**Background**

We build assembly lines for makers of small appliances. At the end of each line an operator sticks six labels on a plastic cover by hand, slowly and often crookedly. We need an enclosed labelling cell with a six-axis robot arm to take over that job.

**Goals**

- Put six labels on each cover: four from label printers, two from feeders for pre-printed rolls. Labels measure up to 25 × 55 mm.
- Set each label within 0.5 mm of its place and press it down with at least 30 N.
- Finish all six within 20 s.
- Reach 901 mm to the wrist centre with a payload of 5 kg, so that our existing robot programs carry over.
- Afterwards tilt the cover at least 20° toward the operator for inspection.
- Let a standing operator load and unload at 700 to 1,000 mm above the floor.
- Nobody can touch the arm while it moves, and anyone shut inside can get out.

**Constraints**

- Sixty cells a year. Mid-priced: cost matters, but less than uptime.
- Floor space 2.2 × 2.0 m with the doors shut, handles included; height 2.5 m.
- Under 1,000 kg, and moved by hand over a level floor.
- Cover: 245.4 × 123.4 × 4 mm.
- Printers: 428 × 262 × 405 mm, plus a 40 mm tray at the front and a 30 mm roll hood at the rear. Each needs 100 mm free beside its lid for changing rolls.
- Feeders: 200 × 110 × 256 mm, plus a 74 mm reel spindle on one side.
- Tool interface: ISO 9409-1-31.5-4-M5.
- Supply: 230 V single-phase, 16 A; compressed air at 6 bar.
- Clean, dry factory hall, two shifts a day.

The designer's answer:

## What the six label sources demand

The deck is 1,850 × 1,550 mm. Two printers face each other across it, two more stand at 45° near the front, and the feeders stand at the table's rear corners. Every printer lid keeps at least 115 mm of free room.

The farthest label lies on the second feeder, 655 mm from axis 1. With the tool pointing down, the wrist centre stands 257 mm above a label, which is 420 mm below axis 2. Even straight above the label it is √(655² + 420²) = 778 mm from axis 2, within the 901 mm of reach. Links of 448 mm and √(451² + 42²) = 453 mm give the 901 mm.

The worst static load is the arm stretched level with 5 kg, its centre 154 mm beyond the wrist centre.

## Main choices

| Question | Chosen | Rejected, and why |
|---|---|---|
| Where the arm stands | Hanging, foot at 1,904 mm | On the deck: the middle of the nearest printer tray is 371 mm from axis 1. With the pad turned outward, the far side of the tool comes to 371 − 128 − 142 = 101 mm, inside the base and shoulder |
| What carries it | Four steel columns, 100 × 100 × 4 mm | The guard's 40 mm profile: even a solid aluminium bar of that size has about 1/32 of a column's bending stiffness |
| Label heads | Six on one tool | One head: axis 1 swings about 800° per cover instead of 460°. Six heads cost most of the payload |
| Loading hatch | Door with guard lock | Light curtain: a hand at 2 m/s covers 400 mm in 0.2 s, about the whole distance from hatch to nest, before any reaction time |

## Holding the arm still from above

The arm bolts through four pillars to an aluminium roof plate 40 mm thick. At full stretch its 157 N m tilts the middle of the plate by ML/12EI = 0.00007 rad, or 0.08 mm at the cover's height, 1,170 mm lower; folded over the cover, the arm gives less. A 20 mm plate would tilt eight times as far.

The columns are bolted through the deck into the welded lower frame. With both ends held, 4 × 12EI/L³ gives about 8,900 N/mm. The joints take their share, so I reckon with 4,000 N/mm and about 20 Hz, to be tested.

Axis 2's peak torque loads each foot bolt with 459 / (2 × 0.185) = 1.2 kN, against 24 kN of preload.

## Torque at each joint

I estimate 11 kg for the upper arm, 8 for the elbow, 3.6 for the forearm and 1.3 for the wrist.

| Axis | Needed | Reducer, rated / peak | Motor, total ratio |
|---|---|---|---|
| 1 | 12 kg m² to 5.0 rad/s in 0.3 s: 200 N m | 99 / 281 N m | 750 W, 100:1 |
| 2 | 9.81 × (11×0.2 + 8×0.55 + 3.6×0.82 + 1.3×0.9 + 5×1.055) = 157 N m | 178 / 459 | 750 W, 120:1 |
| 3 | 9.81 × (8×0.1 + 3.6×0.37 + 1.3×0.45 + 5×0.607) = 56 N m | 87 / 204 | 400 W, 100:1 |
| 4, 5 | 5 × 9.81 × 0.154 = 8 N m | 18 / 54 and 16 / 37 | 100 W, 80:1 |
| 6 | 0.048 kg m² to 10.5 rad/s in 0.1 s: 5 N m | 5.4 / 18 | 100 W, 50:1 |

The figures for axes 2 and 3 only hold the arm still. With axis 1's ramp of 0.3 s to full speed they become 157 + 12 × 4.2 / 0.3 = 325 N m and 56 + 3 × 5.2 / 0.3 = 108 N m, still below both peaks.

Lifting the stretched arm at 240°/s takes 157 × 4.2 / 0.7 = 940 W from motor 2. That is above its rating, so it is allowed only briefly. Its brake holds 3.2 × 120 = 384 N m.

Each reducer's crossed-roller bearing carries the next link, helped by a ball bearing at axes 4 and 5. Its tilting rating has to be confirmed with the supplier.

## Drives that leave room for cables

Axes 2, 3 and 6 use frameless motors built onto their reducers. Unit 2 is 145 mm long. A standard 80-frame servo would make it at least 57 + 119 = 176 mm and push it into the space where the harness winds round the hub.

At axis 1 the motor stands beside the axis and drives a hollow reducer through spur gears, so the harness runs through the middle. Axis 4 is hollow too, for four air hoses. Coiled flat-cable cassettes cross axes 4 and 5.

A rotary feed-through brings air, 24 V and data to the tool, so axis 6 never winds up a hose.

## Picking and pressing a label

Each head is a guided 12 mm air cylinder with 30 mm of stroke. At 5 bar the piston gives 57 N, of which about 35 N is left after the return spring. The silicone face is 28 × 62 mm, so it presses the whole label. At the cylinder's peak of 45 N, early in its stroke, the cranked 6 mm tool arm sees 45 × 74 / 264 = 13 MPa at its screw holes.

The pocket of the acetal nest is 0.6 mm longer and wider than the cover, and three spring plungers push the cover against two of its sides. One of these is the side toward the operator, which is the lower one when the table tilts. The seated cover holds each plunger's pin 0.5 mm off its middle, so that a slightly smaller cover is still pushed; the force at this deflection has to be confirmed with the supplier. The table tilts 25°. Pressing at the cover's edge loads the tilt drive with 35 × 0.062 = 2.2 N m, against 6.8 N m rated.

## Making sixty a year

Dies would not pay at this volume, and milling hollow links from solid wastes most of the block.

| Pieces | Material | Process | What it asks of the shape |
|---|---|---|---|
| Ten arm castings | A356 | Sand cast, milled | 2° draft, 2 mm of stock on machined faces |
| Ten covers and caps | PA12 | Nylon powder printing, painted | Mostly 2.5 mm walls, screw pockets |
| Motor housings, end shields | 6061-T6 | Turned, drilled | Pilot or stator bore turned in one chucking with the bearing seat |
| Spur gears | 42CrMo4 | Hobbed, hardened, bore ground | Keyed bores |
| Gear case | C45 | Turned, milled | A turned pilot centres it in the base, and its flange is screwed down |
| Tool disc and pads; tool arms | 6061-T6; 5052-H32 | Disc turned, pads sawn and milled; arms laser-cut and bent | Arms drilled after bending |
| Lower frame, columns | S235 | Sawn, welded, then machined | 5 mm of stock on the columns' pads, flanges and caps |
| Cabinet panels, doors | DC01 | Laser, punching, bending | Door edges flanged for stiffness |
| Deck, roof plate | 6061-T6 | Laser or sawn, drilled | Flat plates |
| Guard | 6063-T6 profile, 8 mm polycarbonate | Sawn, routed | Pane edges thinned to 7.6 mm for the slots |
| Nest | Acetal | Sawn, milled | 2 mm lead-in round the pocket; the plungers' holes are reamed before the pocket cuts into them |

Reducers, motors, bearings, seals, cylinders, valve block, printers, feeders, locks and hinges are bought. The arm's servo amplifiers sit in a separate controller beside the cell.

## Keeping people out, and letting them out

Six guard doors have spring-applied locks that open from outside only once the arm reports standstill. Each has a release knob inside. There are three stop buttons on the rear wall and two inside.

The panes keep people out; they are not meant to stop the arm. The controller's safety zone has to keep it 100 mm inside them.

## Building and servicing it

1. Weld and machine the frame; fit castors, feet, controls, floor sheets and deck.
2. Add posts, rear wall, columns, table, feeders and printers, then the end doors.
3. Build the arm from base to tool, bolt it to the roof plate, and lower both onto the columns.
4. Fit the front doors and hatch, the roof and the end panels.

Screwed covers open the arm's belt drives, and plugs under the elbow cover mean nothing is soldered inside it. The electrical controls sit behind a key-locked cabinet door.

## Check against the brief

| Target | Verdict |
|---|---|
| Reach 901 mm | Met by the arm itself; even straight toward the side walls, about 900 mm from axis 1, the safety zone stops it short. Arm and tool may go 900 − 100 = 800 mm from axis 1 there, 830 − 100 = 730 mm toward the rear and 710 − 100 = 610 mm toward the front; with this tool pointing down, the wrist centre stays another 142 mm short. Programs that go farther won't carry over: do you have any? |
| Payload 5 kg | Met on static joint torque; bearings and duty to be tested. The tool, at an estimated 4.4 kg, leaves 0.6 kg |
| Six labels, up to 25 × 55 mm | Met: six sources, six heads, 28 × 62 mm faces |
| 30 N | About 35 N; to be tested |
| Within 0.5 mm | To be tested: loose in the nest, the cover could shift 0.3 mm in each direction, or √(0.3² + 0.3²) = 0.42 mm in both at once. That would leave 0.08 mm for label sources and arm, so three spring plungers push the cover against two sides of the pocket, and sources and arm have nearly all of the 0.5 mm |
| 20 s | To be tested: 6 × 1.7 s picking + 6 × 0.7 s placing + 0.3 s = 14.7 s |
| Tilt 20° | Met: 25° |
| Loading height | Met: nest at 809 mm, hatch sill at 868 mm |
| No contact with the moving arm; way out | Provided by locks and knobs; stopping and release to be tested |
| Floor space and height | Missed with the arm's controller, which has no place yet. The cell alone keeps within the limits: 1,938 × 1,746 mm over handles and isolator, 2,240 mm high; the controller stands outside this. It must fit into the 2.2 × 2.0 m too, clear of the doors, so its size and place have to be worked out |
| Under 1,000 kg, moved by hand | Weight: estimated at 713 kg, perhaps 820 kg with every piece counted; to be weighed. Moving by hand: missed. Eight castors carry 150 kg each, so at 820 kg six must share the load, yet a stiff frame is reckoned to rest on only three: 820 / 3 = 273 kg each. Castors for 350 kg must take their place, and it is still open whether such castors fit beside the levelling feet, in the 117 − 12 = 105 mm between floor and foot plates; how they share the load and the pushing force to be tested |
| Lid room 100 mm | Met: 115 mm |
| Cover and tool interface | Met: pocket 246 × 124 × 4 mm for the cover of 245.4 × 123.4 × 4 mm; flange with four M5 threads on a 31.5 mm circle |
| 230 V, 16 A | Not shown yet: the load sum is 3.3 + 6 = 9.3 A, but the 6 A for the arm's controller is assumed. Its highest current, with all axes moving, has to be worked out when it is chosen |
| Air at 6 bar | Met: regulated to 5.5 bar |
| Clean, dry hall | Suits the IP40 arm |
| Two shifts | Missed: the harness loop at axis 3 is too tight for them. The rest is to be tested, mainly the other cables |
| Mid-priced | Not costed: parts and labour have to be priced at sixty a year. What may a cell cost? |

The weak spots come from my own choices, and they stay open. The harness loop at axis 3 bends to about 18 mm where 22 mm is usual, and the tool's cable to about 17 mm at the very end of axis 5; its supplier must allow that radius for a moving cable, or its bow has to grow. For two shifts a day the loop at axis 3 must become longer and wider, to keep 22 mm; whether the arm's cable housing has room for that has to be worked out. The harness at axis 1 twists 170° each way in a short base. Past 110° on axis 5 the tool would hit the forearm, and only software prevents it. At one end of their ranges, the stops of axes 2 and 3 use nearly all the gap before the arm's parts meet; what is left at full speed and load, with the buffers' tolerances, has to be worked out before release. Axis 5 has no hard stop: one must be added, and with this tool it has to act before 110°. The model still has the 150 kg castors and the tight harness loop at axis 3, and it lacks the arm's controller and a hard stop for axis 5.

design.py (build123d, millimetres) builds the pieces and their assembly, and ends with product, the parts list, where each made piece names the folder of its shop programs. Part 1 of 7:

FILE: design.py
"""Labelling cell: a six-axis arm of 901 mm reach hangs under the roof and carries labels from four printers to the product on a tilting table."""

import math
from functools import cache
from types import SimpleNamespace as Sizes

from build123d import *


# ---------------------------------------------------------------- axes and links
SHOULDER_HEIGHT, UPPER_ARM, ELBOW_OFFSET, FOREARM, WRIST = 399, 448, 42, 451, 82
POSE = (0.5, 98.5, -188.5, 120, 4, 95)
RANGES = ((-170, 170), (-100, 130), (-200, 70), (-270, 270), (-130, 130), (-400, 400))
SPEEDS = (288, 240, 300, 400, 405, 600)
PAYLOAD = 5
MOUNT_Z = 1904
MOUNT_Y = 80

DRAFT = math.tan(math.radians(2))
STOCK, LEAD_IN, FIT = 2, 0.5, 0.04  # machining stock, chamfer on seats, clearance of a pilot
WIDE_FIT, TIGHT = 0.2, 0.008  # clearance of pilots over 100 mm, interference of bearing seats
PIN_SEAT = {16: 15.96, 12: 11.96, 10: 9.97, 6: 5.975, 5: 4.975, 4: 3.975}  # the holes of stop pins, diamond pins and the nest's plungers are reamed under size
WALL, COVER_WALL, COVER_LAND = 6, 2.5, 1.5
GASKET, GASKET_GAP = 1, 0.8
PITCH = {2: 0.4, 2.5: 0.45, 3: 0.5, 4: 0.7, 5: 0.8, 6: 1, 8: 1.25, 10: 1.5, 12: 1.75, 16: 2}
CLEAR = {2: 2.4, 2.5: 2.9, 3: 3.4, 4: 4.5, 5: 5.5, 6: 6.6, 8: 9, 10: 11, 12: 13.5}
HEAD = {2: 3.8, 2.5: 4.5, 3: 5.5, 4: 7, 5: 8.5, 6: 10, 8: 13, 10: 16, 12: 18}
BUTTON_HEAD = {3: 5.7, 4: 7.6, 5: 9.5, 6: 10.5, 8: 14}
STANDARD = {"Screw": "ISO4762", "Button screw": "ISO7380", "Set screw": "ISO4026", "Sunk screw": "ISO10642"}
SUNK_HEAD = 2.24  # in diameters of the thread
FINE = 1  # pitch of the air unions and the forearm's socket
NUT = {4: (7, 3.2), 8: (13, 4), 16: (24, 14.8)}  # across flats, height
LUG = 0.8  # a ring terminal between two nuts
COVER_SEAT = 4  # from a rim to the heads of its cover's screws

# Strain-wave reducers, along z from the output face; rings of screws are (count, circle, first angle)
REDUCER = {
    1: Sizes(size=32, ratio=50, rated=99, peak=281, grams=3100, output=92, body=116, flange=142, pilot=122, cup=81, nose=6, race=22, front=30, back=42, length=56,
             shaft=(45, 36, 85), case_ring=(12, 132, 15), case_m=5, output_ring=(12, 76, 15), output_m=5),
    2: Sizes(size=32, ratio=120, rated=178, peak=459, grams=3200, output=78, body=113, flange=138, pilot=90, cup=81, nose=3, race=22, front=45, back=57, length=57,
             shaft=None, case_ring=(12, 125, 15), case_m=6, output_ring=(8, 55, 22.5), output_m=8),
    3: Sizes(size=25, ratio=100, rated=87, peak=204, grams=1500, output=58, body=86, flange=107, pilot=70, cup=63, nose=3, race=18, front=36, back=46, length=46,
             shaft=None, case_ring=(10, 96, 0), case_m=5, output_ring=(8, 42, 22.5), output_m=6),
    4: Sizes(size=20, ratio=50, rated=18, peak=54, grams=700, output=54, body=70, flange=90, pilot=67, cup=51, nose=4, race=15, front=22, back=30, length=42,
             shaft=(30, 21, 66), case_ring=(8, 81, 22.5), case_m=4, output_ring=(6, 41, 0), output_m=4),
    5: Sizes(size=17, ratio=80, rated=16, peak=37, grams=420, output=36, body=54, flange=70, pilot=70, cup=43, nose=3.5, race=10, front=17, back=24, length=24,
             shaft=(8, 0, 36), case_ring=(8, 62, 22.5), case_m=3, output_ring=(8, 27, 22.5), output_m=3),
    6: Sizes(size=14, ratio=50, rated=5.4, peak=18, grams=330, output=38, body=55, flange=55, pilot=39, cup=35, nose=4, race=12, front=4, back=25, length=25,
             shaft=None, case_ring=(6, 49, 30), case_m=3, output_ring=(12, 30, 15), output_m=3),
}
# Frameless servo motors of the combined drive units: (diameter, length), bearings and seals (bore, outside, width)
MOTOR = {
    2: Sizes(watts=750, amps=4.4, stator=(85, 36), rotor=51, collar=19, stub=14, bearing=(15, 28, 7), number=6902, barrel=99, flange=6, brake=(68, 18), holds=3.2,
             encoder=(38, 13), seal=(18, 24, 3), retainer=36, cord=2, m=3, end_m=4, lead=6, grams=(820, 330, 400, 50)),
    3: Sizes(watts=400, amps=2.6, stator=(60, 34), rotor=35, collar=13, stub=9, bearing=(10, 22, 6), number=6900, barrel=74, flange=6, brake=(48, 16), holds=1.5,
             encoder=(32, 13), seal=(13, 19, 3), retainer=30, cord=1.5, m=3, end_m=4, lead=4, grams=(400, 150, 180, 40)),
    6: Sizes(watts=100, amps=1, stator=(32, 24), rotor=17, collar=8, stub=5, bearing=(6, 13, 5), number=686, barrel=42, flange=4, brake=(24, 14), holds=0.3,
             encoder=(22, 10), seal=(7.5, 11.5, 2), retainer=19, cord=1, m=2, end_m=2, lead=2.5, grams=(85, 25, 40, 12)),
}
RETAINER, SEAL_SLEEVE = 1.5, 5  # the plate and the sleeve that clamp the two rings of each motor's front bearing
RETAINER_SCREW = {2: "Button screw", 3: "Button screw", 6: "Sunk screw"}  # those of drive 6 lie under the stator
WEAR_SLEEVE = Sizes(wall=0.3, tight=0.08)  # hard tracks for the lip seals on cast spigots
WAVE_WASHER = Sizes(room=1, thick=0.2, squeeze=0.2, slip=0.02)  # behind each motor's floating bearing
# Servo motors with IEC-style square flanges, by frame size
SERVO = {
    80: Sizes(watts=750, amps=4.4, pilot=70, circle=90, m=5, flange=10, corner=13, shaft=19, reach=33, stator=62, brake=32, encoder=25, grams=(1500, 700, 600, 100)),
    40: Sizes(watts=100, amps=1, pilot=30, circle=46, m=4, flange=5, corner=3, shaft=8, reach=25, stator=50, brake=25, encoder=17, grams=(290, 100, 150, 40)),
}
BRACKET = Sizes(holes=(-8, 8), thick=1.5, leg=12, tie=22)  # cable brackets
FLAT, KEY = 0.5, (6, 2.5)  # depth of the flats on shafts; width and height of their keys
STOP_PIN, STOP_PIN_3, BUFFER = (12, 28), (12, 50), Sizes(wall=14, length=20, stretch=0.03)  # hardened pins of axes 2 and 3, and the polyurethane sleeve on that of axis 3
ZERO_MARK = (3, 1.5)  # drilled on both sides of each joint, and in line at its zero

# Base, from the mounting face
FOOT, FOOT_THICK, FOOT_SEAT, BASE_TOP = 210, 19, 15, 218
FOOT_HOLES = [(x, y) for x in (-92.5, 92.5) for y in (-92.5, 92.5)]
FOOT_WASHER = (13, 24, 2.5)  # ISO 7089, 300 HV. The bolts are tightened to 55 N m, 24 kN, which is 78 MPa on the casting
FOOT_LOCATOR = (18, 5)  # seats round the foot's holes, for the pillars' spigots
BOX_HALF, PLATE = 76, Sizes(half=67, low=12, high=214, thick=3)
BOX_BACK = -162
PLATE_SCREWS = [(x, z) for x in (-61, 61) for z in (19, 112, 207)]
BASE_AIR = [(x, 178) for x in (-36, -12, 12, 36)]
POWER_SOCKET, USER_SOCKET, NETWORK_SOCKET, SIGNAL_SOCKET, BRAKE_BUTTON = (-27, 65), (-26, 139), (39, 140), (39, 95), (39, 45)
POWER_SCREWS = [(POWER_SOCKET[0] + x, POWER_SOCKET[1] + z) for x in (-20, 20) for z in (-34, 34)]
EARTH_SCREWS = [(-52, 178), (52, 178)]
BOTTOM_COVER, BOTTOM_RECESS, BOTTOM_RING = (184, 3), 5.5, (6, 172, 0)
GEAR_CASE = Sizes(pilot=202, flange=223, well=186, bottom=132, floor=182, seat=196, top=206, ring=(8, 213, 22.5))
OUTPUT_1, MODULE, PINION_TEETH, WHEEL_TEETH, GEAR_Z, GEAR_FACE, GEAR_HUB, GEAR_COLLAR = 224, 1.5, 25, 50, 153, 12, 7, 13
BACKLASH = 0.1  # of the pair
MOTOR_1_Y = MODULE * (PINION_TEETH + WHEEL_TEETH) / 2
INPUT_SEAL, INPUT_SEAL_Z = (45, 55, 5), 139
# Stop of axis 1. At 170.7 degrees a pin under the shoulder meets the finger of a slide, which lies between two buffers of 31 cm3 in the channel round the reducer.
STOP_1 = Sizes(radius=80, lug=(16, 36), lug_height=12, finger=(10, 32), finger_top=218, inner=72, play=0.2, slide=25, buffer=20)
STOP_PIN_1 = Sizes(d=18, seated=30, high=22, radius=83)  # the buffers' abutments
STOP_PLATE = Sizes(inner=88.5, outer=105, thick=5, half=86, circle=99, screws=(-80, -55, -35, -10, 10, 35, 55, 80))
SLEEVE_RING = (3, 48, 0)

# Shoulder, from the crossing of axes 1 and 2
SKIRT, CHEEK, FLANK, SLOT_FLOOR, SLOT_CORNER = -179, 75, 6, -131, 25
SLOT_MOUTH, SLOT_FLARE, HORN = 80, 0.7, 14  # the slot widens from so far out; on the cable side its round corner ends in a horn of this height
# The bevelled rim round the fork, on the drive side (-1) and the cable side (1). Its inner edge lies on the flanks, from x = top to x = low.
# Its outer edge runs round a cheek of that radius, which leans out down to the knee, and turns along the skirt at the toe.
RIM = {-1: Sizes(top=92, low=69, seam=104, cheek=64, crown=73, lean=1, knee=-120, toe=70), 1: Sizes(top=85, low=72, seam=91, cheek=71, crown=74, lean=4.5, knee=-134, toe=68)}
RIM_FLOOR, RIM_CORNER, RIM_FOOT, RIM_REACH = -140, 32, -154, 123
COVER_TAPER, COVER_FALL = 0.45, 0.2  # how the covers' flanks and tops draw in
SHOULDER_X = Sizes(drive_rim=-101, output=-92, slot=-56, split=62, cable_rim=88)
DRIVE_LEDGE, CABLE_LEDGE, SKIRT_BOSS = -146, -171, (53, -167)
SHOULDER_FLOOR, LID, LID_Z, LID_RING = -165, 106, -136, (4, 97, 45)
SHOULDER_COVER_SCREWS = [(s * y, z) for s in (-1, 1) for y, z in ((54, 31), (58, -40), (57, -108))]
SHOULDER_CABLE_SCREWS = [(s * y, z) for s in (-1, 1) for y, z in ((59, 33), (68, -37), (73, -99), (71, -160))]
SHOULDER_HOUSING_SCREWS = [(s * y, z) for s in (-1, 1) for y, z in ((42, -155), (56, -137))]
SHOULDER_DOWEL, SHOULDER_DOWELS = (8, 16), [(-57, -156), (57, -156)]
TRAY_FLOOR = 8  # of the cable housings
# Stops of axis 2, for the arm's 46 J. Backward, a block on the arm squeezes a curved buffer of 10 cm3 against a block on the cable housing: 18 mm, 5.2 kN.
# Forward, the arm's front lands on two wedges of 34 cm3 in all in the shoulder's floor: 8 mm, 12 kN
STOP_2 = Sizes(radius=88, pins=(-9, 9), inner=66, outer=100, half=17, thick=7, moving=5, buffer=90, arc=44, free=1)
WEDGE = Sizes(thick=20, floor=-168, back=(78, -126.5), front=(104, -145))

# Upper arm, from axis 2; rows are (z, back, front, half width, corner, crown)
UPPER_ARM_ROWS = ((0, -75, 75, 54, 7, 0.5), (70, -73, 63, 54, 12, 0.5), (165, -68, 43, 54, 20, 2), (220, -66, 45, 84, 24, 4), (290, -64, 53, 108, 24, 5), (UPPER_ARM, -64, 64, 110, 18, 5))
ARM_X = Sizes(hub=-52, side=54, stop=54.3, fork=61, rim=88, output=-79)
CROTCH, ARM_STEP = 283, 198
SPIGOT = {2: Sizes(d=125, bore=109, end=72, bar=-26), 3: Sizes(d=95, bore=79, end=70, bar=-22)}
DRIVE_SEAL, CABLE_SEAL = {2: (113, 130, 7), 3: (86, 100, 7)}, {2: (125, 138, 7), 3: (95, 108, 7)}
ARM_COVER_SCREWS = [(-51, 290), (40, 290), (-54, 390), (52, 390), (-39, 487), (39, 487)]
ARM_HOUSING_SCREWS = [(-34, 209), (12, 209), (-38, 272), (8, 273)]
ARM_DOWEL, ARM_DOWELS = (6, 12), [(-11, 210), (-12, 273)]
ELBOW_BUFFER, ELBOW_BUFFER_Y = (16, 228), 44
BOARD = Sizes(length=84, width=60, thick=1.6, x=-74, y=-14, z=338, holes=[(u, v) for u in (-37, 37) for v in (-25, 25)])
BATTERY = Sizes(y=33, ears=(-31, 31), d=14.5, length=50.5, axis=9.25)

# Elbow housing and extender, from axis 3; z runs along the forearm and -y is the top
ELBOW_HALF, ELBOW_TOP, ELBOW_STEP, ELBOW_FRONT, EXTENDER_FRONT = 59, -120, 194, 206, 293
ELBOW_BARREL, ELBOW_BELLY, ELBOW_RIM = 62, 14, -90
AXIS_4 = (0, -ELBOW_OFFSET)
ELBOW_COVER_SCREWS = [(s * 51, z) for s in (-1, 1) for z in (-28, 85, 185)]
EXTENDER_SCREWS = [(x, y - ELBOW_OFFSET) for x in (-42, 42) for y in (-41, 41)]
SMALL_DOWEL, EXTENDER_PINS = (4, 12), [(-30, -100), (51, -ELBOW_OFFSET)]
STOP_3 = (-45, 104)  # its sleeve meets the upper arm's cheek just past either end of the range
STOP_3_BOSS = Sizes(d=22, end=-23, rib=10, crest=-41)  # a rib ties the pin's boss to the hub and the front wall
# The stop ring of axis 4 is free for so many degrees each way on the shaft, and as many again in the extender
STOP_4 = Sizes(free=137.5, bore=59, outside=78, low=210.5, high=220, dog=Sizes(inside=68, half=21, top=232.5), pin=(5, 20), shaft_z=223.5, fixed_z=230)
OUTPUT_4, BEARING_4, BEARING_4_Z, CASSETTE_4_Z, SEAL_4 = 214, (60, 78, 10), 238, 250, (90, 102, 7)
CASSETTE = {4: Sizes(d=83, flange=99, height=26, ring=(3, 91, 90), m=4), 5: Sizes(d=60, flange=73, height=12, ring=(3, 67, 90), m=3)}
LEAD_WAY, CASSETTE_4_IN, CASSETTE_4_OUT, LEAD_TUBE = (30, -103), (22, -40), (11, 35.5), 12.5
LEAD_DUCT = Sizes(length=23, width=18, thick=6.5, play=1)  # cassette 4's five cables and nine wires lie in two rows
INSPECTION = Sizes(y=-116, z=221, screws=(-19, 19))
BELT_PITCH, BELT_WIDTH, PULLEY_HUB, PULLEY_FACE = 3, 6, 5, 7
GROOVE, BELT_SLACK = Sizes(depth=1.14, root=0.95, tip=0.4), 1.5  # 3GT; how far a motor moves in to take its belt
MOTOR_4_TEETH, INPUT_4_TEETH, WRIST_TEETH, CENTRES_4, CENTRES_5 = 30, 48, 24, 50.3, 111
HOSE_BAR = Sizes(y=-70, z=-8, tongue=24, screws=[(-42, -8), (42, -8)])
MOTOR_4_Z, LEDGE_Y, BRACKET_THICK, BRACKET_SCREWS = 134, -54.5, 2.5, [(-42, 118), (42, 118)]

# Forearm and wrist, from the wrist centre
FOREARM_ROWS = ((-175, -55, 55, 71, 14, 2), (-80, -52, 52, 71, 15, 2), (0, -47, 47, 70.5, 15, 3))
FOREARM_BACK, FORK_HALF, FOREARM_RIM, FOREARM_CROTCH = -157, 34, 56, -76
FOREARM_SPIGOT, FOREARM_FLOOR, SHAFT_END, SHAFT_RING = -168, -148, -164, (6, 41, 30)
FOREARM_COVER_SCREWS = [(s * y, z) for s in (-1, 1) for y, z in ((46, -150), (43, -66))] + [(0, 40.5)]
FOREARM_HOUSING_SCREWS = [(-30, -146), (30, -146), (-32, -88), (-18, -83)]
FOREARM_DOWELS = [(10, -152), (-6, -81)]
OUTPUT_5, BEARING_5, BEARING_5_X, SEAL_5, CASSETTE_5_X = -30, (45, 58, 7), 39, (45, 58, 4), 50
MOTOR_5_X, MOTOR_5_Y = -42, 19
MOTOR_5 = (MOTOR_5_Y, -math.sqrt(CENTRES_5 ** 2 - MOTOR_5_Y ** 2))
PULLEY_RELIEF = Sizes(d=32, wall=1.5)  # inside the belt cover, over both pulleys
MOTOR_PLATE_SCREWS = [(-29, -14), (-29, 14), (0, 30)]  # from the motor's axis
FOREARM_AIR, FOREARM_SOCKET, FOREARM_PAD = [(x, -128) for x in (-24, -9, 6, 21)], (-20, -108), -51
TIE_BRIDGES, BRIDGE_X = [(-30, -134, 90), (0, -100, 0)], 74.5  # for the tool's jumper, as (y, z, its angle from +z toward +y)
ACCESS, ACCESS_DEPTH = 51, 14  # the seat of the cap over the forearm's screws
WRIST_HALF, WRIST_BARREL, NOSE, NOSE_Z, WRIST_BACK = 33, 38, 64, 52, -30
TRUNNION_END, TRUNNION_BORE, OUTPUT_6, CAP_RING, SEAL_6 = 48, 35, 70, (4, 53, 45), (42, 52, 4)
DOG = Sizes(width=8, height=2)  # on the hub of cassette 5
SEAL_TRACK = {2: (SPIGOT[2].d, 16), 3: (SPIGOT[3].d, 9), 4: (SEAL_4[0], 10), 5: (SEAL_5[0], 5.5)}  # bore and width of the wear sleeves
# ISO 9409-1-31.5-4-M5
FLANGE = Sizes(pilot=40, recess=20, deep=6, ring=(4, 31.5, 45), pin=(15.75, 0))

# Tool, from the flange
HEADS, HEAD_RADIUS, CYLINDER, SLIDE_TOP, PAD = 6, 128, (26, 58, 58), 122, (28, 62, 28)
TOOL_ARM = Sizes(width=52, thick=6, radius=9, foot=45.5, crank=69, slope=45, top=53)
DISC = (146, 8)  # under 150, to fit the vise
DISC_HUB, TOOL_DOWEL = (78, 18), (5, 24)  # the hub is hollow, and holds the rotary feed-through
# The feed-through's shaft lies between flange and disc. Its ring stays with the wrist, and has an arm that brings its two inlets out past the forearm's cover
FEED = Sizes(top=13, shaft=46, ring=60, collar=(-5.5, -1), stem=33, outlet=28, tab=-16, arm=112, inlets=(100, 107), mouth=-12)
STROKE, ARM_FOOT_SCREWS, HEAD_SCREWS, PAD_SCREWS = 30, [(54, -14), (54, 14)], [(0, -11), (0, 11)], [(0, -21), (0, 21)]
PAD_SEAL, SUPPLY = (5, 1), Sizes(turn=-150, radius=42, way=11, ports=88)
PAD_FACE = Sizes(thick=2, hole=2, rows=(-8, 8), pitch=8, count=7, groove=4)
VALVES, VALVE_SCREWS = Sizes(flats=50, top=108), [(0, -35), (0, 35)]
HEAD_PORTS = Sizes(d=8, length=8, rows={"stroke": -4.5, "vacuum": 4.5}, valve=37, cylinder=68)  # slanted like the arms, so that the hoses lie on them

# Cabinet, from the floor; the front looks toward +y
# The cut edges of its sheets, of deck and roof and of the guard's profiles are broken by 0.3 at the bench, before any coat
WIDTH, MIDDLE_BAY, FLOOR_GAP, DECK_Z, DECK_TOP = 1850, 630, 117, 556, 572
DEPTH = 1550
WELD_STOCK = 3  # the cabinet and the columns are faced, drilled and tapped after welding, each in one setting
TUBE = Sizes(side=50, wall=3, corner=6)
DECK_STRIP, BED_STRIP, TIE_TAB, TIE_TAB_Z = (40, 12), (40, 20), (22, 34, 4), (305, 500)
FOOT_PLATE = Sizes(length=145, width=140, thick=12, castor=50, spindle=129)
STAGGER = 25  # castor and spindle stand so far to either side, and the wheel swivels 7 clear of the foot
FLOOR = Sizes(screws=(-680, -420, -140, 140, 420, 680), offset=12, lap=10, gap=2)  # three sheets and the shelf close the cabinet from below
PANEL, PULL, PULL_FROM_EDGE = 1.5, 38, 57
CAM_LOCK = Sizes(cup=16, barrel=14, square=7, seat=17, thick=2.5, reach=48, width=14)
LOUVRE = Sizes(length=400, width=18, height=10.5, pitch=30, rows=9, columns=(-300, 300))
PANEL_SCREWS, END_PANEL_SCREWS, SILL_BOLTS, END_SILL_BOLTS = (-200, 200), (-600, 0, 600), (-150, 150), (-400, 400)

# Guard: slotted profile of 40 for the frame and of 30 for the doors, both with the 8 mm slot
FRAME, SASH, ROOF_Z, BAY_POST_X, REAR_POST_X, CROSS_RAIL_Z = 40, 30, 2018, 318, 390, (848, 1563)
SLOT = Sizes(mouth=8.2, lip=2.5, web=1.6, bore=6.8, key=7, room={40: 20, 30: 16.5}, depth={40: 12, 30: 9})
PANE, PANE_PLAY, ROUTED, ROOF_SHEET = 8, 1.5, 4, 1.5
TONGUE = 7.6  # the panes' edges are routed to this, to go into a coated slot whatever the sheet measures
ROOF_PLATE = Sizes(width=676, thick=40, head_room=(19, 11), bolt_hole=12, rear_bolts=(-300, -100, 100, 300), screws=[(x, y) for x in (-300, 300) for y in (-600, 600)])
PILLAR = (30, 8)  # diameter and wall
# Four steel columns behind the posts carry the roof plate, and the guard only leans on it. They give about 4,000 N/mm and 20 Hz;
# the arm's emergency stop, 1,600 N at the roof, bends each with 10 MPa
COLUMN = Sizes(side=100, wall=4, corner=8, flange=(160, 15), pad=20, cap=20, foot_bolts=[(x, y) for x in (-67, 67) for y in (-32, 32)], cap_bolts=[(x, y) for x in (-32, 0) for y in (-32, 32)])
HANDLE = Sizes(length=152, width=26, height=54, pitch=132)
SCREEN = Sizes(width=368, height=305, depth=55, back=(220, 185), window=(330, 260), lead=-90, screws=[(x, y) for x in (-170, 170) for y in (-140, 140)])
# Hinges, across a door from its edge and out from its face: axis, knuckle, length, and the sections of both leaves
HINGE = {"Door": Sizes(axis=(-2.5, 5), d=10, length=86, fixed=((-38, -34), (-1, -34), (-1, 2), (-5, 2), (-5, -30), (-38, -30)), moving=((0, 0), (26, 0), (26, 4), (0, 4))),
         "Cabinet": Sizes(axis=(-3, 0), d=5.6, length=280, fixed=((-6, -24), (-4.5, -24), (-4.5, -1), (-6, -1)), moving=((-2, -3), (20, -3), (20, -PANEL), (-2, -PANEL)))}
HINGE_LEAF, DOOR_SWING = 4, {"Left": 145, "Right": 172, "Middle": 168, "End": 148, "Hatch": 184, "Cabinet": 90}
SILL_ANGLE = Sizes(leg=38, width=28, x=640)
LOCK = Sizes(thick=20, length=90, screws=(-33, 33), armature=28, end_gap=12)  # door switches, level with the handles
# A spring shoots each switch's bolt through its door's tongue. Only current draws it back, once the arm reports standstill, or the release knob inside
LOCK_TONGUE = Sizes(thick=3, width=20, length=14, eye=8, offset=6, slot=7, knob=(16, 8))
# On the rear wall, as (x, z): the stop and reset buttons under the hatch, and on each side a stop button by the end door and a bush
HATCH_STOP, RESET_BUTTON, END_STOP, PANE_BUSH, BUTTON_HOLE = (-225, 780), (-165, 780), (800, 800), (490, 730), 22.3
# Above the deck, cables and hose lie in screwed tie mounts and in clips in the profiles' slots
TIE_MOUNT, SLOT_CLIP, COLUMN_TIES = Sizes(foot=3, height=7, bridge=11), Sizes(bore=4, axis=3.5), (750, 1025, 1300, 1575, 1850)
ROOF_TIES = [(s * 260, y) for s in (-1, 1) for y in (190, -30, -250, -470)] + [(-200, -600)]
DECK_TIES, POST_CLIPS, HATCH_CLIPS, RAIL_CLIPS = [(s * x, 620) for s in (-1, 1) for x in (740, 520)], (1120, 910, 700), (1060, 980), (-740, -520)
INNER_STOP = Sizes(side=68, depth=53, pitch=92, top=COLUMN_TIES[2])  # a stop button behind each front column, for anyone inside
SERVICE = Sizes(width=80, length=130, depth=80, z=745, screws=(-57, 57), outlet=55)  # isolator and air unit, outside on the rear posts
# What has two screws in one slot takes one nut strip, which keeps its threads at their pitch
NUT_HOLES = {"Slot nut": (0,), "Nut strip": LOCK.screws, "Handle nut strip": (-HANDLE.pitch / 2, HANDLE.pitch / 2), "Service nut strip": SERVICE.screws}
ROOF_ENTRY = Sizes(d=110, bore=30, at=(-410, 330))  # the plugs of the arm's own cables pass it
BUSH, CATCH_MAGNET = (32, 16), (12, 3)  # hole and bore of the cable bushes, diameter and height of the magnets

# Controls, on a shelf behind the right cabinet door; units are (width, length, height) on a TS 35 x 7.5 rail to EN 60715
SHELF = Sizes(x=595, y=DEPTH / 2 - 230, length=606, width=356, thick=4, rail=540, screws=[(-260, 0), (260, 0)], earth=(-262, 40))
GLANDS = {"stop circuit": (118, -145), "bus": (42, -145), "arm's supply": (-115, -145)}  # for the cables to the arm's controller
DUCT = Sizes(length=540, width=40, height=60, wall=1.5, y=108, window=(46, 10, 54), screws=[(-180, 0), (180, 0)])
CONTROLS = {"Breaker": (36, 85, 70), "Terminal block": (90, 60, 45), "Power supply": (86, 125, 129), "Controller": (90, 100, 75), "Safety relay": (45, 100, 115), "Contactor": (90, 75, 90)}
CONTROL_GAP, DECK_EARTH = 8, (440, 580)

# On the deck; printers and feeders are placed by the middle of their rear face and the way that they point
PRINTER = Sizes(length=428, width=262, height=405, seam=151, fold=274, tray=(40, -107, 97, 155), screws=[(60, 0), (370, 0)], lead=(-5, -200), inlet=(-20, 55), network=(-70, 28))
PRINTER_LID = Sizes(rear=40, bow=8, front=380, top=398, proud=2, sunk=4, gap=4, frame=14, window=330)
PRINTER_HEADS = Sizes(d=6, high=2, side=[(117, 203), (135, 240), (99, 255), (111, 255), (141, 255), (153, 255)], top=[(x, -60) for x in (18, 30, 274, 286)])  # screw heads
FEEDER = Sizes(length=200, width=110, height=256, tower=138, plate=(208, 5, 6), reel=(130, 74), knob=(150, 78), screws=[(90, 0), (180, 0)], lead=(135, 0))
# On a feeder's working side, as (x, z): the dancer's roller, the drive and pinch rollers, and the knob that lifts the label's brake
DANCER, NIP_ROLLERS, BRAKE_KNOB, ROLLER = (68, 145), [(104, 186), (102, 221)], (22, 226), Sizes(d=32, length=40, cap=12, axle=6)
KNOB = Sizes(small=36, large=52, flutes=8, collar=(6, 16), flat=1)  # each sits on a flat of its shaft
PRINTER_X, TURNED_PRINTER_X, FEEDER_X = 838, 654, 318
PRINTER_Y, TURNED_PRINTER_Y, STATION_Y = -75, 560, -285  # each printer's folding lid has 115 or more to open in
FEEDER_Y = (-340, -445)  # a reel of 120 x 36 has 60 or more past the tip of each spindle
STATION = Sizes(beam=(260, 80), spacer=(-138, 157, 40), plate=(-182, 164), thick=12, axis=758, motor=-182, bearing=150, table=(-168, 135), seat=19)
# Past the bearing a lever on the shaft swings between two sleeved posts, a degree beyond each end of the tilt; a plate ties their ends. The pairs of lever and plate are levels along the axis.
TILT_STOP = Sizes(lever=(190, 200), hub=32, width=16, reach=54, posts=[(-28, 38), (28, 38)], post=12, sleeve=(20, 40), plate=(203, 209), low=-6, top=55)
STATION_EDGES, TABLE_DEPTH, TABLE_TILT, STATION_LEAD = (-50, 100), 176, 25, (-214, 0)
SENSOR = Sizes(d=12, above=24, below=26)  # it looks up through table and nest at the product
BEAM_SCREWS = [(x, y) for x in (-100, 100) for y in (-40, 90)]


# ---------------------------------------------------------------- frames
def frames(angles):
    """Where the base and the six links lie for these axis angles."""
    a1, a2, a3, a4, a5, a6 = angles
    links = [Pos(0, MOUNT_Y, MOUNT_Z) * Rot(180, 0, 0)]
    for step in (Pos(0, 0, SHOULDER_HEIGHT) * Rot(0, 0, a1), Rot(-a2, 0, 0), Pos(0, 0, UPPER_ARM) * Rot(-a3 - 90, 0, 0),
                 Pos(*AXIS_4, FOREARM) * Rot(0, 0, a4), Rot(-a5, 0, 0), Pos(0, 0, WRIST) * Rot(0, 0, a6)):
        links.append(links[-1] * step)
    return links


CELL = Pos()
F0, F1, F2, F3, F4, F5, F6 = frames(POSE)
WAYS = {"+X": (1, 0, 0), "-X": (-1, 0, 0), "+Y": (0, 1, 0), "-Y": (0, -1, 0), "+Z": (0, 0, 1), "-Z": (0, 0, -1)}


def point(axis, level, u, v):
    """A point at that level along an axis; u and v are the other two coordinates, in the order x, y, z."""
    return Vector({"X": (level, u, v), "Y": (u, level, v), "Z": (u, v, level)}[axis[-1]])


def spots(way, level, points=((0, 0),)):
    """Places on a face that looks that way, each with its z out of the face."""
    return [Plane(point(way, level, u, v), point(way, 0, 1, 0), WAYS[way]).location for u, v in points]


def spot(way, level, centre=(0, 0)):
    return spots(way, level, [centre])[0]


def ring(count, d, start=0, centre=(0, 0)):
    turns = [math.radians(start + 360 * k / count) for k in range(count)]
    return [(centre[0] + d / 2 * math.cos(t), centre[1] + d / 2 * math.sin(t)) for t in turns]


def polar(radius, angle):
    """(y, z) at an angle from +z toward +y."""
    return radius * math.sin(math.radians(angle)), radius * math.cos(math.radians(angle))


BRACKET_AT = {"base": spot("+Z", BOTTOM_RECESS, (-20, -58)) * Rot(0, 0, -90),
              "shoulder": spot("+X", SHOULDER_X.split + TRAY_FLOOR, (-20, -116)) * Rot(0, 0, -90),
              "upper arm": spot("+X", ARM_X.fork + TRAY_FLOOR, (-24, 300)) * Rot(0, 0, -90)}


# ---------------------------------------------------------------- sketches and bodies
def outline(axis, level, *corners):
    """A sketch square to an axis, through corners (u, v) or (u, v, radius)."""
    corners = [c for c, before in zip(corners, corners[-1:] + corners[:-1]) if c[:2] != before[:2]]
    face = Face(Wire.make_polygon([point(axis, level, *c[:2]) for c in corners]))
    for u, v, *radius in corners:
        if radius and radius[0]:
            face = face.fillet_2d(radius[0], [face.vertices().sort_by_distance(point(axis, level, u, v))[0]])
    return face


def oblong(u0, u1, v0, v1, radius=0):
    return (u0, v0, radius), (u1, v0, radius), (u1, v1, radius), (u0, v1, radius)


def prism(axis, start, end, *corners):
    return Solid.extrude(outline(axis, start, *corners), point(axis, end - start, 0, 0))


def sector(inner, outer, start, end, thick):
    """Part of a ring that lies on z = 0, between two angles from +y toward +x."""
    return Rot(0, 0, 90 - end) * Solid.revolve(outline("Y", 0, *oblong(inner, outer, 0, thick)), end - start, Axis.Z)


def rods(axis, start, end, d, points=((0, 0),)):
    return [Solid.make_cylinder(d / 2, end - start, Plane(place)) for place in spots("+" + axis, start, points)]


def turned(*corners, axis="Z"):
    """A body of revolution through corners (radius, level) or (radius, level, fillet)."""
    return spot("+" + axis, 0) * Solid.revolve(outline("Y", 0, *corners), 360, Axis.Z)


def section(z, back, front, half, corner, crown):
    """Across a limb: crowned sides, round corners, and draft from the parting at x = 0."""
    mid, deep, top = (back + front) / 2, (front - back) / 2, math.pi / 2 - math.atan(DRAFT)
    cx = half - crown - corner
    cy = deep - cx * DRAFT - corner / math.sin(top)
    low = 2 * math.atan2(crown, cy)

    def on_corner(sx, sy, angle):
        return Vector(sx * (cx + corner * math.cos(angle)), mid + sy * (cy + corner * math.sin(angle)), z)

    edges = []
    for s in (1, -1):
        edges += [Edge.make_line((0, mid - s * deep, z), on_corner(s, -s, top)),
                  Edge.make_three_point_arc(*(on_corner(s, -s, a) for a in (top, (top + low) / 2, low))),
                  Edge.make_three_point_arc(on_corner(s, -s, low), (s * half, mid, z), on_corner(s, s, low)),
                  Edge.make_three_point_arc(*(on_corner(s, s, a) for a in (low, (top + low) / 2, top))),
                  Edge.make_line(on_corner(s, s, top), (0, mid + s * deep, z))]
    return Wire(edges)


def even(rows, count):
    """Rows at even steps, on curves that pass through the given ones, never overshoot them and run out level."""
    steps = [b[0] - a[0] for a, b in zip(rows, rows[1:])]
    rates = [[(v - u) / h for u, v in zip(a, b)] for a, b, h in zip(rows, rows[1:], steps)]
    level = [1, 0, 0, 0, 0, 0]
    slopes = [level, *([2 * p * q / (p + q) if p * q > 0 else 0 for p, q in zip(a, b)] for a, b in zip(rates, rates[1:])), level]
    out = []
    for i in range(count):
        s, k = i * sum(steps) / (count - 1), 0
        while k < len(steps) - 1 and s > steps[k]:
            s, k = s - steps[k], k + 1
        t, h = s / steps[k], steps[k]
        out.append([(1 + 2 * t) * (1 - t) ** 2 * a + t * (1 - t) ** 2 * h * p + t * t * (3 - 2 * t) * b + t * t * (t - 1) * h * q
                    for a, b, p, q in zip(rows[k], rows[k + 1], slopes[k], slopes[k + 1])])
    return out


@cache
def limb(rows, wall=0, barrels=(1, -1), count=19):
    """A limb lofted along z, its ends closed by barrels about x; with a wall, the room inside it."""
    rows = [(z, back + wall, front - wall, half - wall, max(corner - wall, 3), crown) for z, back, front, half, corner, crown in rows]
    wires = [section(*row) for row in even(rows, count)]
    solid = Solid.make_loft(wires)
    for way in barrels:
        end = -1 if way > 0 else 0
        solid = solid.fuse(Solid.revolve(Face(wires[end]).split(Plane.ZX), 180, Axis((0, 0, rows[end][0]), (way, 0, 0))))
    return solid


# ---------------------------------------------------------------- machined features
FEATURES = []  # every feature cut so far, with its places and sizes
FAR = 800


def machine(kind, places, cutter, **sizes):
    add([place * cutter for place in places], mode=Mode.SUBTRACT, clean=False)
    FEATURES.append(Sizes(kind=kind, places=places, **sizes))


def lathe(*corners):
    """A turned blank through corners (radius, z)."""
    add(turned(*corners))
    FEATURES.append(Sizes(kind="lathe", corners=corners))


def beyond(way, level, low=-FAR, high=FAR):
    """All that lies past a face that looks that way, between two heights."""
    return prism(way, level, level + (FAR if way[0] == "+" else -FAR), *oblong(-FAR, FAR, low, high))


def face_off(way, level, low=-FAR, high=FAR):
    add(beyond(way, level, low, high), mode=Mode.SUBTRACT, clean=False)
    FEATURES.append(Sizes(kind="face", places=spots(way, level), low=low, high=high))


def bore(places, d, depth, fit=False):
    """A round pocket; a seat that fits has a lead-in."""
    mouth = [(d / 2, -LEAD_IN), (d / 2 + LEAD_IN, 0)] if fit else [(d / 2, 0)]
    machine("bore", places, turned((0, -depth), (d / 2, -depth), *mouth, (0, 0)), d=d, depth=depth, fit=fit)


def deep_seat(places, d, depth):
    """A bored seat beyond the reach of a mill; what goes into it has the lead-in."""
    machine("deep_seat", places, turned((0, -depth), (d / 2, -depth), (d / 2, 0), (0, 0)), d=d, depth=depth)


def spigot(places, d, depth, clear):
    """A round seat that is left standing, with a lead-in."""
    cutter = turned((d / 2 - LEAD_IN, 0), (d / 2, -LEAD_IN), (d / 2, -depth), (clear / 2, -depth), (clear / 2, 0))
    machine("spigot", places, cutter, d=d, depth=depth, clear=clear)


def notch(way, level, depth, u0, u1, v0, v1, radius=5.5, lead=0):
    """An oblong pocket, or a step where it runs off the piece; lead is the chamfer on its rim."""
    floor = level - depth * sum(WAYS[way])
    add(prism(way, level, floor, *oblong(u0, u1, v0, v1, radius)), mode=Mode.SUBTRACT, clean=False)
    if lead:
        rims = [outline(way, level - (lead - k) * sum(WAYS[way]), *oblong(u0 - k, u1 + k, v0 - k, v1 + k, radius + k)) for k in (0, lead)]
        loft(rims, ruled=True, mode=Mode.SUBTRACT)
    FEATURES.append(Sizes(kind="notch", places=spots(way, level, [(u0, v0), (u1, v1)]), depth=depth, radius=radius, lead=lead))


def drill(places, d, depth):
    machine("drill", places, turned((0, 0), (d / 2, 0), (d / 2, -depth), (0, -depth - 0.18 * d)), d=d, depth=depth)


def ream(places, d, depth):
    pilot, deep = d / 2 - 0.1, depth + 1
    machine("ream", places, turned((0, 0), (d / 2, 0), (d / 2, -depth), (pilot, -depth), (pilot, -deep), (0, -deep - 0.36 * pilot)), d=d, depth=depth, deep=deep)


def spigot_seat(places, d, depth):
    """A shallow seat, reamed down to the drill's cone."""
    machine("ream", places, turned((0, 0), (d / 2, 0), (d / 2, -depth), (0, -depth - 0.3 * d)), d=d, depth=depth, deep=depth)


def tap(places, m, depth, pitch=None):
    pitch = pitch or PITCH[m]
    core, deep = (m - pitch) / 2, depth + 3 * pitch
    machine("tap", places, turned((0, 0), (m / 2, 0), (m / 2, -depth), (core, -depth), (core, -deep), (0, -deep - 0.36 * core)), d=m, depth=depth, deep=deep, pitch=pitch)


def countersink(places, m, depth):
    d, rim = CLEAR[m], SUNK_HEAD * m
    machine("drill", places, turned((0, 0), (rim / 2, 0), (d / 2, (d - rim) / 2), (d / 2, -depth), (0, -depth)), d=d, depth=depth, countersink=rim)


def dowel_seats(way, level, points, dowel):
    ream(spots(way, level, points), dowel[0], dowel[1] / 2 + 0.5)


def pin_seats(way, level, points, size):
    """For a round dowel and a diamond pin, in the piece that keeps them."""
    dowel_seats(way, level, points[:1], size)
    dowel_seats(way, level, points[1:], (PIN_SEAT[size[0]], size[1]))


def zero_mark(way, level, centre):
    bore(spots(way, level, [centre]), *ZERO_MARK)


def piece(make):
    """Builds a piece once, and keeps its machined features and its threads."""
    @cache
    def once(*args):
        first = len(FEATURES)
        part = make(*args)
        once.features[args] = FEATURES[first:]
        return part
    once.features = {}
    return once


def threads(make, *args):
    make(*args)
    return [{"male": False, "d": f.d, "pitch": f.pitch, "from": list(p.position), "to": list((p * Pos(0, 0, -f.depth)).position)}
            for f in make.features[args] if f.kind == "tap" for p in f.places]


def rim_face(lid, way):
    return lid.faces().filter_by(GeomType.PLANE).sort_by(Axis((0, 0, 0), WAYS[way]))[0]


def cover(skin, room, way, rim, screws, m, low=-FAR, high=FAR, boss=3, land=0):
    """The part of a link's skin that lies past a rim, hollow, with a boss and a pocket for each screw. A square land keeps a shallow edge from running out thin."""
    out = 1 if way[0] == "+" else -1
    with BuildPart() as hollow:
        add(room)
        add(beyond(way, rim - out, low + COVER_WALL, high - COVER_WALL), mode=Mode.INTERSECT)
        add(rods(way[1], rim - 60, rim + 60, HEAD[m] + 2 * boss, screws), mode=Mode.SUBTRACT)
    with BuildPart() as shell:
        add(skin)
        add(beyond(way, rim + out * (GASKET_GAP + land), low, high), mode=Mode.INTERSECT)
        if land:
            extrude(rim_face(shell.part, way), land, dir=-Vector(WAYS[way]))
        add(hollow.part.solids().sort_by(SortBy.VOLUME)[-1], mode=Mode.SUBTRACT)
        bore(spots(way, rim + out * 60, screws), HEAD[m] + 1, 60 - COVER_SEAT)
        drill(spots(way, rim + out * COVER_SEAT, screws), CLEAR[m], COVER_SEAT)
    return shell.part


def gasket(lid, way):
    """Flat rubber in the outline of a cover's rim."""
    with BuildPart() as sheet:
        extrude(rim_face(lid, way), GASKET, dir=-Vector(WAYS[way]))
    return sheet.part


def bracket_screws(place, level=0):
    return [place * Pos(x, 0, level) for x in BRACKET.holes]


def bracket_seat(place):
    """A spot face and two threads for a cable bracket."""
    bore([place * Pos(0, 0, 2)], 36, 2)
    tap(bracket_screws(place), 3, 5.5)


# ---------------------------------------------------------------- base
@cache
def base_body():
    with BuildPart() as body:
        add(Rot(0, 0, 90) * turned((0, -STOCK), (102.5, -STOCK), (116.8, 197), (117.5, 206), (117.5, BASE_TOP + STOCK), (0, BASE_TOP + STOCK)))
        add(prism("Z", -STOCK, BASE_TOP + STOCK, *oblong(-BOX_HALF, BOX_HALF, BOX_BACK, -40, 7)))
        fillet([e for e in body.edges() if e.length > 10 and e.bounding_box().size.Z > 10 and -100 < e.center().Y < -60], 6)
        loft([outline("X", x, *oblong(-FOOT / 2 + k, FOOT / 2 - k, -STOCK, FOOT_THICK - k)) for x, k in ((-FOOT / 2, 2), (0, 0), (FOOT / 2, 2))], ruled=True)
        fillet([e for e in body.edges().filter_by(Axis.Z) if abs(e.center().X) > 104 and abs(e.center().Y) > 100], 12)
        extrude(outline("X", -BOX_HALF, *oblong(-152, -102, 134, 190, 8)), 8, dir=(-1, 0, 0), taper=20)  # pad for the rating plate
    return body.part


@cache
def base_room():
    with BuildPart() as room:
        add(Rot(0, 0, 90) * turned((0, -10), (80, -10), (80, 11), (97.4, 11, 4), (108.8, 165, 6), (99, 176), (99, 200), (109.5, 200, 3), (109.5, 230), (0, 230)))
        add(prism("Y", BOX_BACK + 10, -40, *oblong(WALL - BOX_HALF, BOX_HALF - WALL, 11, 170, 6)))
        add(prism("Y", BOX_BACK + 10, -119, *oblong(WALL - BOX_HALF, BOX_HALF - WALL, 150, BASE_TOP - WALL, 6)))
        add(prism("Y", BOX_BACK - 10, BOX_BACK + 12, *oblong(-56, 56, 25, 200, 6)))
    return room.part


@piece
def make_base():
    with BuildPart() as base:
        add(base_body())
        add(base_room(), mode=Mode.SUBTRACT)
        face_off("-Z", 0)
        bore(spots("-Z", 0), BOTTOM_COVER[0] + 1, BOTTOM_RECESS)
        tap(spots("-Z", BOTTOM_RECESS, ring(*BOTTOM_RING)), 4, 8)
        drill(spots("-Z", 0, FOOT_HOLES), CLEAR[12], FOOT_THICK + 1)
        bore(spots("-Z", 0, FOOT_HOLES), FOOT_LOCATOR[0], FOOT_LOCATOR[1] + 0.5, fit=True)
        face_off("+Z", BASE_TOP)
        bore(spots("+Z", BASE_TOP), GEAR_CASE.flange + 1, BASE_TOP - GEAR_CASE.seat, fit=True)
        bore(spots("+Z", GEAR_CASE.seat), GEAR_CASE.pilot, 26, fit=True)
        tap(spots("+Z", GEAR_CASE.seat, ring(*GEAR_CASE.ring)), 5, 12)
        bore(spots("+Z", FOOT_THICK, ring(4, 2 * math.hypot(*FOOT_HOLES[0]) + 4, 45)), FOOT_WASHER[1] + 5, FOOT_THICK - FOOT_SEAT)  # the washers' seats run out at the corners
        zero_mark("+Z", BASE_TOP, (0, -127))
        tap(spots("-Y", BOX_BACK, PLATE_SCREWS), 4, 12)
    return base.part


@piece
def make_connector_plate():
    with BuildPart() as plate:
        with BuildSketch():
            add(outline("Z", 0, *oblong(-PLATE.half, PLATE.half, PLATE.low, PLATE.high, 7)))
            with Locations(POWER_SOCKET):
                RectangleRounded(46, 56, 3, mode=Mode.SUBTRACT)
            for points, d in (([USER_SOCKET], 32.3), ([NETWORK_SOCKET, SIGNAL_SOCKET, BRAKE_BUTTON], 22.3), (BASE_AIR, 8.3), (PLATE_SCREWS + EARTH_SCREWS, CLEAR[4])):
                with Locations(*points):
                    Circle(d / 2, mode=Mode.SUBTRACT)
        extrude(amount=PLATE.thick)
        tap(spots("+Z", PLATE.thick, POWER_SCREWS), 3, PLATE.thick + 2)
    return plate.part


@piece
def make_bottom_cover():
    d, thick = BOTTOM_COVER
    with BuildPart() as lid:
        with BuildSketch():
            Circle(d / 2)
            with Locations(*ring(*BOTTOM_RING)):
                Circle(CLEAR[4] / 2, mode=Mode.SUBTRACT)
        extrude(amount=thick)
        tap(bracket_screws(Pos(0, 0, thick - BOTTOM_RECESS) * BRACKET_AT["base"]), 3, thick + 2)
    return lid.part


def stop_plate_screws():
    return [polar(STOP_PLATE.circle, angle) for angle in STOP_PLATE.screws]


@piece
def make_gear_case():
    g, r, seat = GEAR_CASE, REDUCER[1], (GEAR_CASE.pilot - WIDE_FIT) / 2
    with BuildPart() as case:
        lathe((19, g.bottom), (seat - 1, g.bottom), (seat, g.bottom + 1), (seat, g.seat), (g.flange / 2, g.seat), (g.flange / 2, g.top), (g.well / 2, g.top), (g.well / 2, g.floor),
              (r.pilot / 2 + LEAD_IN, g.floor), (r.pilot / 2, g.floor - LEAD_IN), (r.pilot / 2, 167), (42, 167), (42, 151), (32, 151), (32, 144.5),
              (INPUT_SEAL[1] / 2 + LEAD_IN, 144.5), (INPUT_SEAL[1] / 2, 144), (INPUT_SEAL[1] / 2, INPUT_SEAL_Z), (24, INPUT_SEAL_Z), (24, 138), (19, 138))
        bore(spots("-Z", g.bottom, [(0, MOTOR_1_Y)]), SERVO[80].pilot, 3.5, fit=True)
        bore(spots("-Z", g.bottom + 3.5, [(0, MOTOR_1_Y)]), 44, 32.5)
        tap(spots("-Z", g.bottom, ring(4, SERVO[80].circle, 45, (0, MOTOR_1_Y))), 5, 12)
        tap(spots("+Z", g.floor, ring(*r.case_ring)), r.case_m, 9.5)
        tap(spots("+Z", g.top, stop_plate_screws()), 5, 6.6)
        ream(spots("+Z", g.floor, ring(2, 2 * STOP_PIN_1.radius)), STOP_PIN_1.d, STOP_PIN_1.seated)
        drill(spots("+Z", g.top, ring(*g.ring)), CLEAR[5], 11)
    return case.part


@piece
def make_stop_pin():
    """Pressed into the gear case, behind a buffer."""
    p = STOP_PIN_1
    shank = p.d / 2 + 0.02
    with BuildPart() as pin:
        lathe((0, -p.seated), (shank - 1, -p.seated), (shank, 1 - p.seated), (shank, p.high - LEAD_IN), (shank - LEAD_IN, p.high), (0, p.high))
    return pin.part

def stop_slide_blank():
    s = STOP_1
    return sector(s.inner, GEAR_CASE.well / 2 - s.play, -s.slide, s.slide, GEAR_CASE.top - GEAR_CASE.floor + 1)


@piece
def make_stop_slide():
    s, top = STOP_1, GEAR_CASE.top - STOP_1.play
    with BuildPart() as slide:
        add(stop_slide_blank())
        face_off("+Z", top - GEAR_CASE.floor)
        ream(spots("+Z", top - GEAR_CASE.floor, [(0, s.radius)]), PIN_SEAT[s.finger[0]], s.finger[1] - s.finger_top + top)
    return slide.part


@piece
def make_slide_buffer():
    """Polyurethane, 95 Shore A, bonded to its pin, with room in the channel to swell."""
    p = STOP_PIN_1
    with BuildPart() as buffer:
        add(sector(p.radius - p.d / 2, p.radius + p.d / 2, STOP_1.slide, 87, STOP_1.buffer))
        add(rods("Z", 0, STOP_1.buffer, p.d + FIT, [(p.radius, 0)]), mode=Mode.SUBTRACT)
    return buffer.part


@piece
def make_stop_plate():
    """It keeps the slide and its buffers in their channel."""
    p = STOP_PLATE
    with BuildPart() as plate:
        add(sector(p.inner, p.outer, -p.half, p.half, p.thick))
        add(rods("Z", 0, p.thick, CLEAR[5], stop_plate_screws()) + rods("Z", 0, p.thick, HEAD[5] + 3, ring(*GEAR_CASE.ring)), mode=Mode.SUBTRACT)
    return plate.part


@piece
def make_cable_sleeve():
    with BuildPart() as sleeve:
        lathe((14.5, -90), (15.5, -91), (17, -91), (17, 0), (29, 0), (29, 3), (17, 3), (14.5, 0.5))
        drill(spots("+Z", 3, ring(*SLEEVE_RING)), CLEAR[3], 4)
    return sleeve.part


# ---------------------------------------------------------------- shoulder
def shoulder_cone(wall=0):
    return Rot(0, 0, 90) * turned((0, SKIRT - STOCK), (120 - wall, SKIRT - STOCK), (128.5 - wall, 80), (0, 80))


def flank_at(z, radius, crown, lean):
    """How far out a flank stands that leans away from a round cheek."""
    return (radius + (crown - radius - z) * math.sin(math.radians(lean))) / math.cos(math.radians(lean))


def rim_inside(side, wall):
    """Points along a quarter of the rim's inner edge: crown, start of the flank, three round the corner, and the middle of the floor."""
    r, radius, floor = RIM[side], CHEEK - wall, RIM_FLOOR - wall
    start, knee, bulge = radius * math.sin(math.radians(FLANK)), floor + RIM_CORNER, RIM_CORNER * (1 - math.sqrt(0.5))
    x = [r.low + (r.top - r.low) * (z - floor) / (radius - floor) - wall / 3 for z in (radius, start, knee)]
    on_flank = ((x[1], start), (x[2], knee), (x[2] - bulge - 1, floor + bulge), (x[2] - RIM_CORNER, floor), (0, floor))
    return [(side * x[0], 0, radius)] + [(side * u, flank_at(z, radius, radius, FLANK), z) for u, z in on_flank]


def rim_outside(side, wall):
    """The same points along its outer edge, which lies just outside the casting."""
    r, reach, foot = RIM[side], RIM_REACH - wall, RIM_FOOT - wall
    radius, crown = r.cheek - wall, r.crown - wall
    start = crown - radius * (1 - math.sin(math.radians(r.lean)))
    on_skirt = ((r.toe + (r.seam - r.toe) * math.sqrt(0.5), r.knee + (foot - r.knee) * math.sqrt(0.5)), (r.toe, foot), (0, foot))
    return ([(side * r.seam, 0, crown)] + [(side * r.seam, flank_at(z, radius, crown, r.lean), z) for z in (start, r.knee)]
            + [(side * x, math.sqrt(reach ** 2 - x ** 2), z) for x, z in on_skirt])


def rim_edges(quarter, wall):
    """The arcs over the two cheeks, the five edges of the rear U, and the five of the front one."""
    rear, front = ([[Vector(x, way * y, z) for x, y, z in quarter(side, wall)] for side in RIM] for way in (-1, 1))
    edges = [Edge.make_three_point_arc(a[1], a[0], b[1]) for a, b in zip(rear, front)]
    for left, right in (rear, front):
        edges += [edge for p in (left, right) for edge in (Edge.make_line(*p[1:3]), Edge.make_three_point_arc(*p[2:5]))]
        edges.append(Edge.make_line(left[4], right[4]) if quarter is rim_inside else Edge.make_three_point_arc(*left[4:], right[4]))
    return edges


@cache
def shoulder_skin(wall=0):
    """A cone about axis 1, cut to the cheeks and their bevelled rim, between the two covers."""
    inner, outer = rim_edges(rim_inside, wall), rim_edges(rim_outside, wall)
    flanks = [Face(Wire([*u, Edge.make_line(u[0] @ 0, u[2] @ 0)])) for u in (inner[2:7], inner[7:])]
    saddle = Shell([Face.make_surface_from_curves(*inner[:2]), *flanks, *map(Face.make_surface_from_curves, inner, outer)])
    blank = shoulder_cone(wall).cut(beyond("+X", SHOULDER_X.cable_rim + STOCK, CABLE_LEDGE), beyond("-X", SHOULDER_X.drive_rim - STOCK, DRIVE_LEDGE))
    return max(blank.solid().split(saddle, Keep.ALL), key=lambda solid: solid.volume)


def cover_outline(side, x, wall=0, past=0):
    """The side view of a shoulder cover, so far past the rim's outer edge."""
    r = RIM[side]
    radius, crown, low = r.cheek - past * COVER_TAPER - wall, r.crown - past * COVER_FALL - wall, SKIRT - 10
    foot = flank_at(low, radius, crown, r.lean)
    return outline("X", x, (-foot, low), (foot, low), (0, crown - radius + radius / math.sin(math.radians(r.lean)), radius))


@cache
def shoulder_cover_skin(side, wall=0):
    with BuildPart() as skin:
        loft([cover_outline(side, side * (RIM[side].seam + past), 1.1 * wall, past) for past in (-25, 45)], ruled=True)
        add(shoulder_cone(wall), mode=Mode.INTERSECT)
    return skin.part


# Across the slot at (y, floor); the floor falls at the front, where the upper arm swings low.
SLOT_ROWS = ((-135, SLOT_FLOOR - 25), (-SLOT_MOUTH, SLOT_FLOOR - 3), (0, SLOT_FLOOR), (66, SLOT_FLOOR - 3), (SLOT_MOUTH, SLOT_FLOOR - 13), (135, SLOT_FLOOR - 53))


def shoulder_slot(wall=0, rows=SLOT_ROWS):
    """The U between the cheeks."""
    wires = []
    for y, floor in rows:
        wider = wall + SLOT_FLARE * max(abs(y) - SLOT_MOUTH, 0)
        left, right = SHOULDER_X.slot - abs(y) * DRAFT - wider, SHOULDER_X.split - 1.8 + abs(y) * DRAFT / 2 + wider
        wires.append(outline("Y", y, (left, 100), (left, floor - wall, SLOT_CORNER + wider), (right, floor - wall, SLOT_CORNER + wider), (right, 100)).outer_wire())
    return Solid.make_loft(wires, ruled=True)


@cache
def shoulder_body():
    with BuildPart() as body:
        add(shoulder_skin())
        add(beyond("+X", SHOULDER_X.split + STOCK, CABLE_LEDGE), mode=Mode.SUBTRACT)
        add(shoulder_slot(), mode=Mode.SUBTRACT)
        loft([outline("Y", y, *oblong(0, 100, floor + HORN, 100)) for y, floor in SLOT_ROWS], ruled=True, mode=Mode.SUBTRACT)
        extrude(outline("Y", -118, *oblong(-6, 6, -177, -160, 2)), 5, dir=(0, -1, 0), taper=10)  # zero mark of axis 1
        add(spot("-Y", -100, SKIRT_BOSS) * turned((0, 0), (7, 0), (6, 14, 1), (0, 14)))
    return body.part


def cable_window(start, end):
    return prism("X", start, end, *oblong(-30, 30, SHOULDER_FLOOR + 1, SLOT_FLOOR - 8, 6))


@cache
def shoulder_room():
    with BuildPart() as room:
        add(shoulder_skin(WALL + 1))
        add(prism("Y", -130, 130, (-130, DRIVE_LEDGE + WALL), (-93, DRIVE_LEDGE + WALL), (-93, SHOULDER_FLOOR + 1, 4), (44, SHOULDER_FLOOR + 1, 4), (44, -30), (-130, -30)), mode=Mode.INTERSECT)
        add(shoulder_slot(9), mode=Mode.SUBTRACT)
        add(rods("X", -140, 0, 2 * CHEEK - 8) + rods("X", -140, -86, 16, SHOULDER_COVER_SCREWS) + rods("Z", LID_Z - 5, -100, LID + 10), mode=Mode.SUBTRACT)
        add([*rods("Z", SKIRT, -100, STOP_1.lug[0] + 12, [(0, -STOP_1.radius)]), prism("Z", SKIRT, -100, *oblong(-WEDGE.thick - 17, WEDGE.thick + 17, WEDGE.back[0] - 8, 130, 6))], mode=Mode.SUBTRACT)
        add(cable_window(0, 80))
        add(turned((0, -195), (28.5, -195), (28.5, SHOULDER_FLOOR + 2), (43.5, SHOULDER_FLOOR + 2), (43.5, LID_Z), (LID / 2 + 1, LID_Z), (LID / 2 + 1, -100), (0, -100)))
        add(turned((0, -87), (56, -87, 4), (56, -40), (0, -40), axis="X"))
    return room.part


@piece
def make_shoulder():
    x, r1, r2 = SHOULDER_X, REDUCER[1], REDUCER[2]
    with BuildPart() as shoulder:
        add(shoulder_body())
        add(shoulder_room(), mode=Mode.SUBTRACT)
        face_off("-Z", SKIRT)
        bore(spots("-Z", SKIRT), r1.output, OUTPUT_1 - SHOULDER_HEIGHT - SKIRT, fit=True)
        bore(spots("-Z", SKIRT + 4), 61, 13)
        drill(spots("-Z", SKIRT + 4, ring(*r1.output_ring)), CLEAR[r1.output_m], 13)
        ream(spots("-Z", SKIRT, [(0, -STOP_1.radius)]), PIN_SEAT[STOP_1.lug[0]], STOP_1.lug[1] - STOP_1.lug_height)
        face_off("-X", x.drive_rim, DRIVE_LEDGE)
        drill(spots("-X", x.drive_rim, ring(*r2.output_ring)), CLEAR[r2.output_m], 15)
        tap(spots("-X", x.drive_rim, SHOULDER_COVER_SCREWS), 4, 10)
        face_off("+X", x.split, CABLE_LEDGE)
        tap(spots("+X", x.split, SHOULDER_HOUSING_SCREWS), 5, 10)
        dowel_seats("+X", x.split, SHOULDER_DOWELS, SHOULDER_DOWEL)
        bore(spots("+X", x.slot + 1), DRIVE_SEAL[2][1] + 6, 4)
        bore(spots("+X", x.slot - 3), DRIVE_SEAL[2][1], DRIVE_SEAL[2][2], fit=True)
        bore(spots("+X", x.slot - 10), r2.body + 3, x.slot - 10 - x.output - 2.5)
        bore(spots("+X", x.output + 2.5), r2.output, 2.5, fit=True)
        bore(spots("+Z", SHOULDER_FLOOR + 2, ring(*r1.output_ring)), 10, 2)
        tap(spots("+Z", LID_Z, ring(*LID_RING)), 3, 8)
        notch("+Z", SLOT_FLOOR - 10, SLOT_FLOOR - 10 - WEDGE.floor, -WEDGE.thick - 10.5, WEDGE.thick + 10.5, WEDGE.back[0], 140, 10.5)
        zero_mark("+Z", CHEEK, (x.slot - 8, 0))
    return shoulder.part


@piece
def make_shoulder_lid():
    with BuildPart() as lid:
        add(turned((0, 0), (LID / 2, 0), (LID / 2, 5, 2), (30, 7, 60), (0, 7)))
        bore(spots("+Z", 8, ring(*LID_RING)), 6.5, 6)
        drill(spots("+Z", 2, ring(*LID_RING)), CLEAR[3], 3)
    return lid.part


@cache
def shoulder_housing_body():
    with BuildPart() as body:
        add(shoulder_skin())
        add(beyond("+X", SHOULDER_X.split - STOCK, CABLE_LEDGE + 1), mode=Mode.INTERSECT)
        add([shoulder_slot(rows=mouth) for mouth in (SLOT_ROWS[:2], SLOT_ROWS[-2:])], mode=Mode.SUBTRACT)
    return body.part
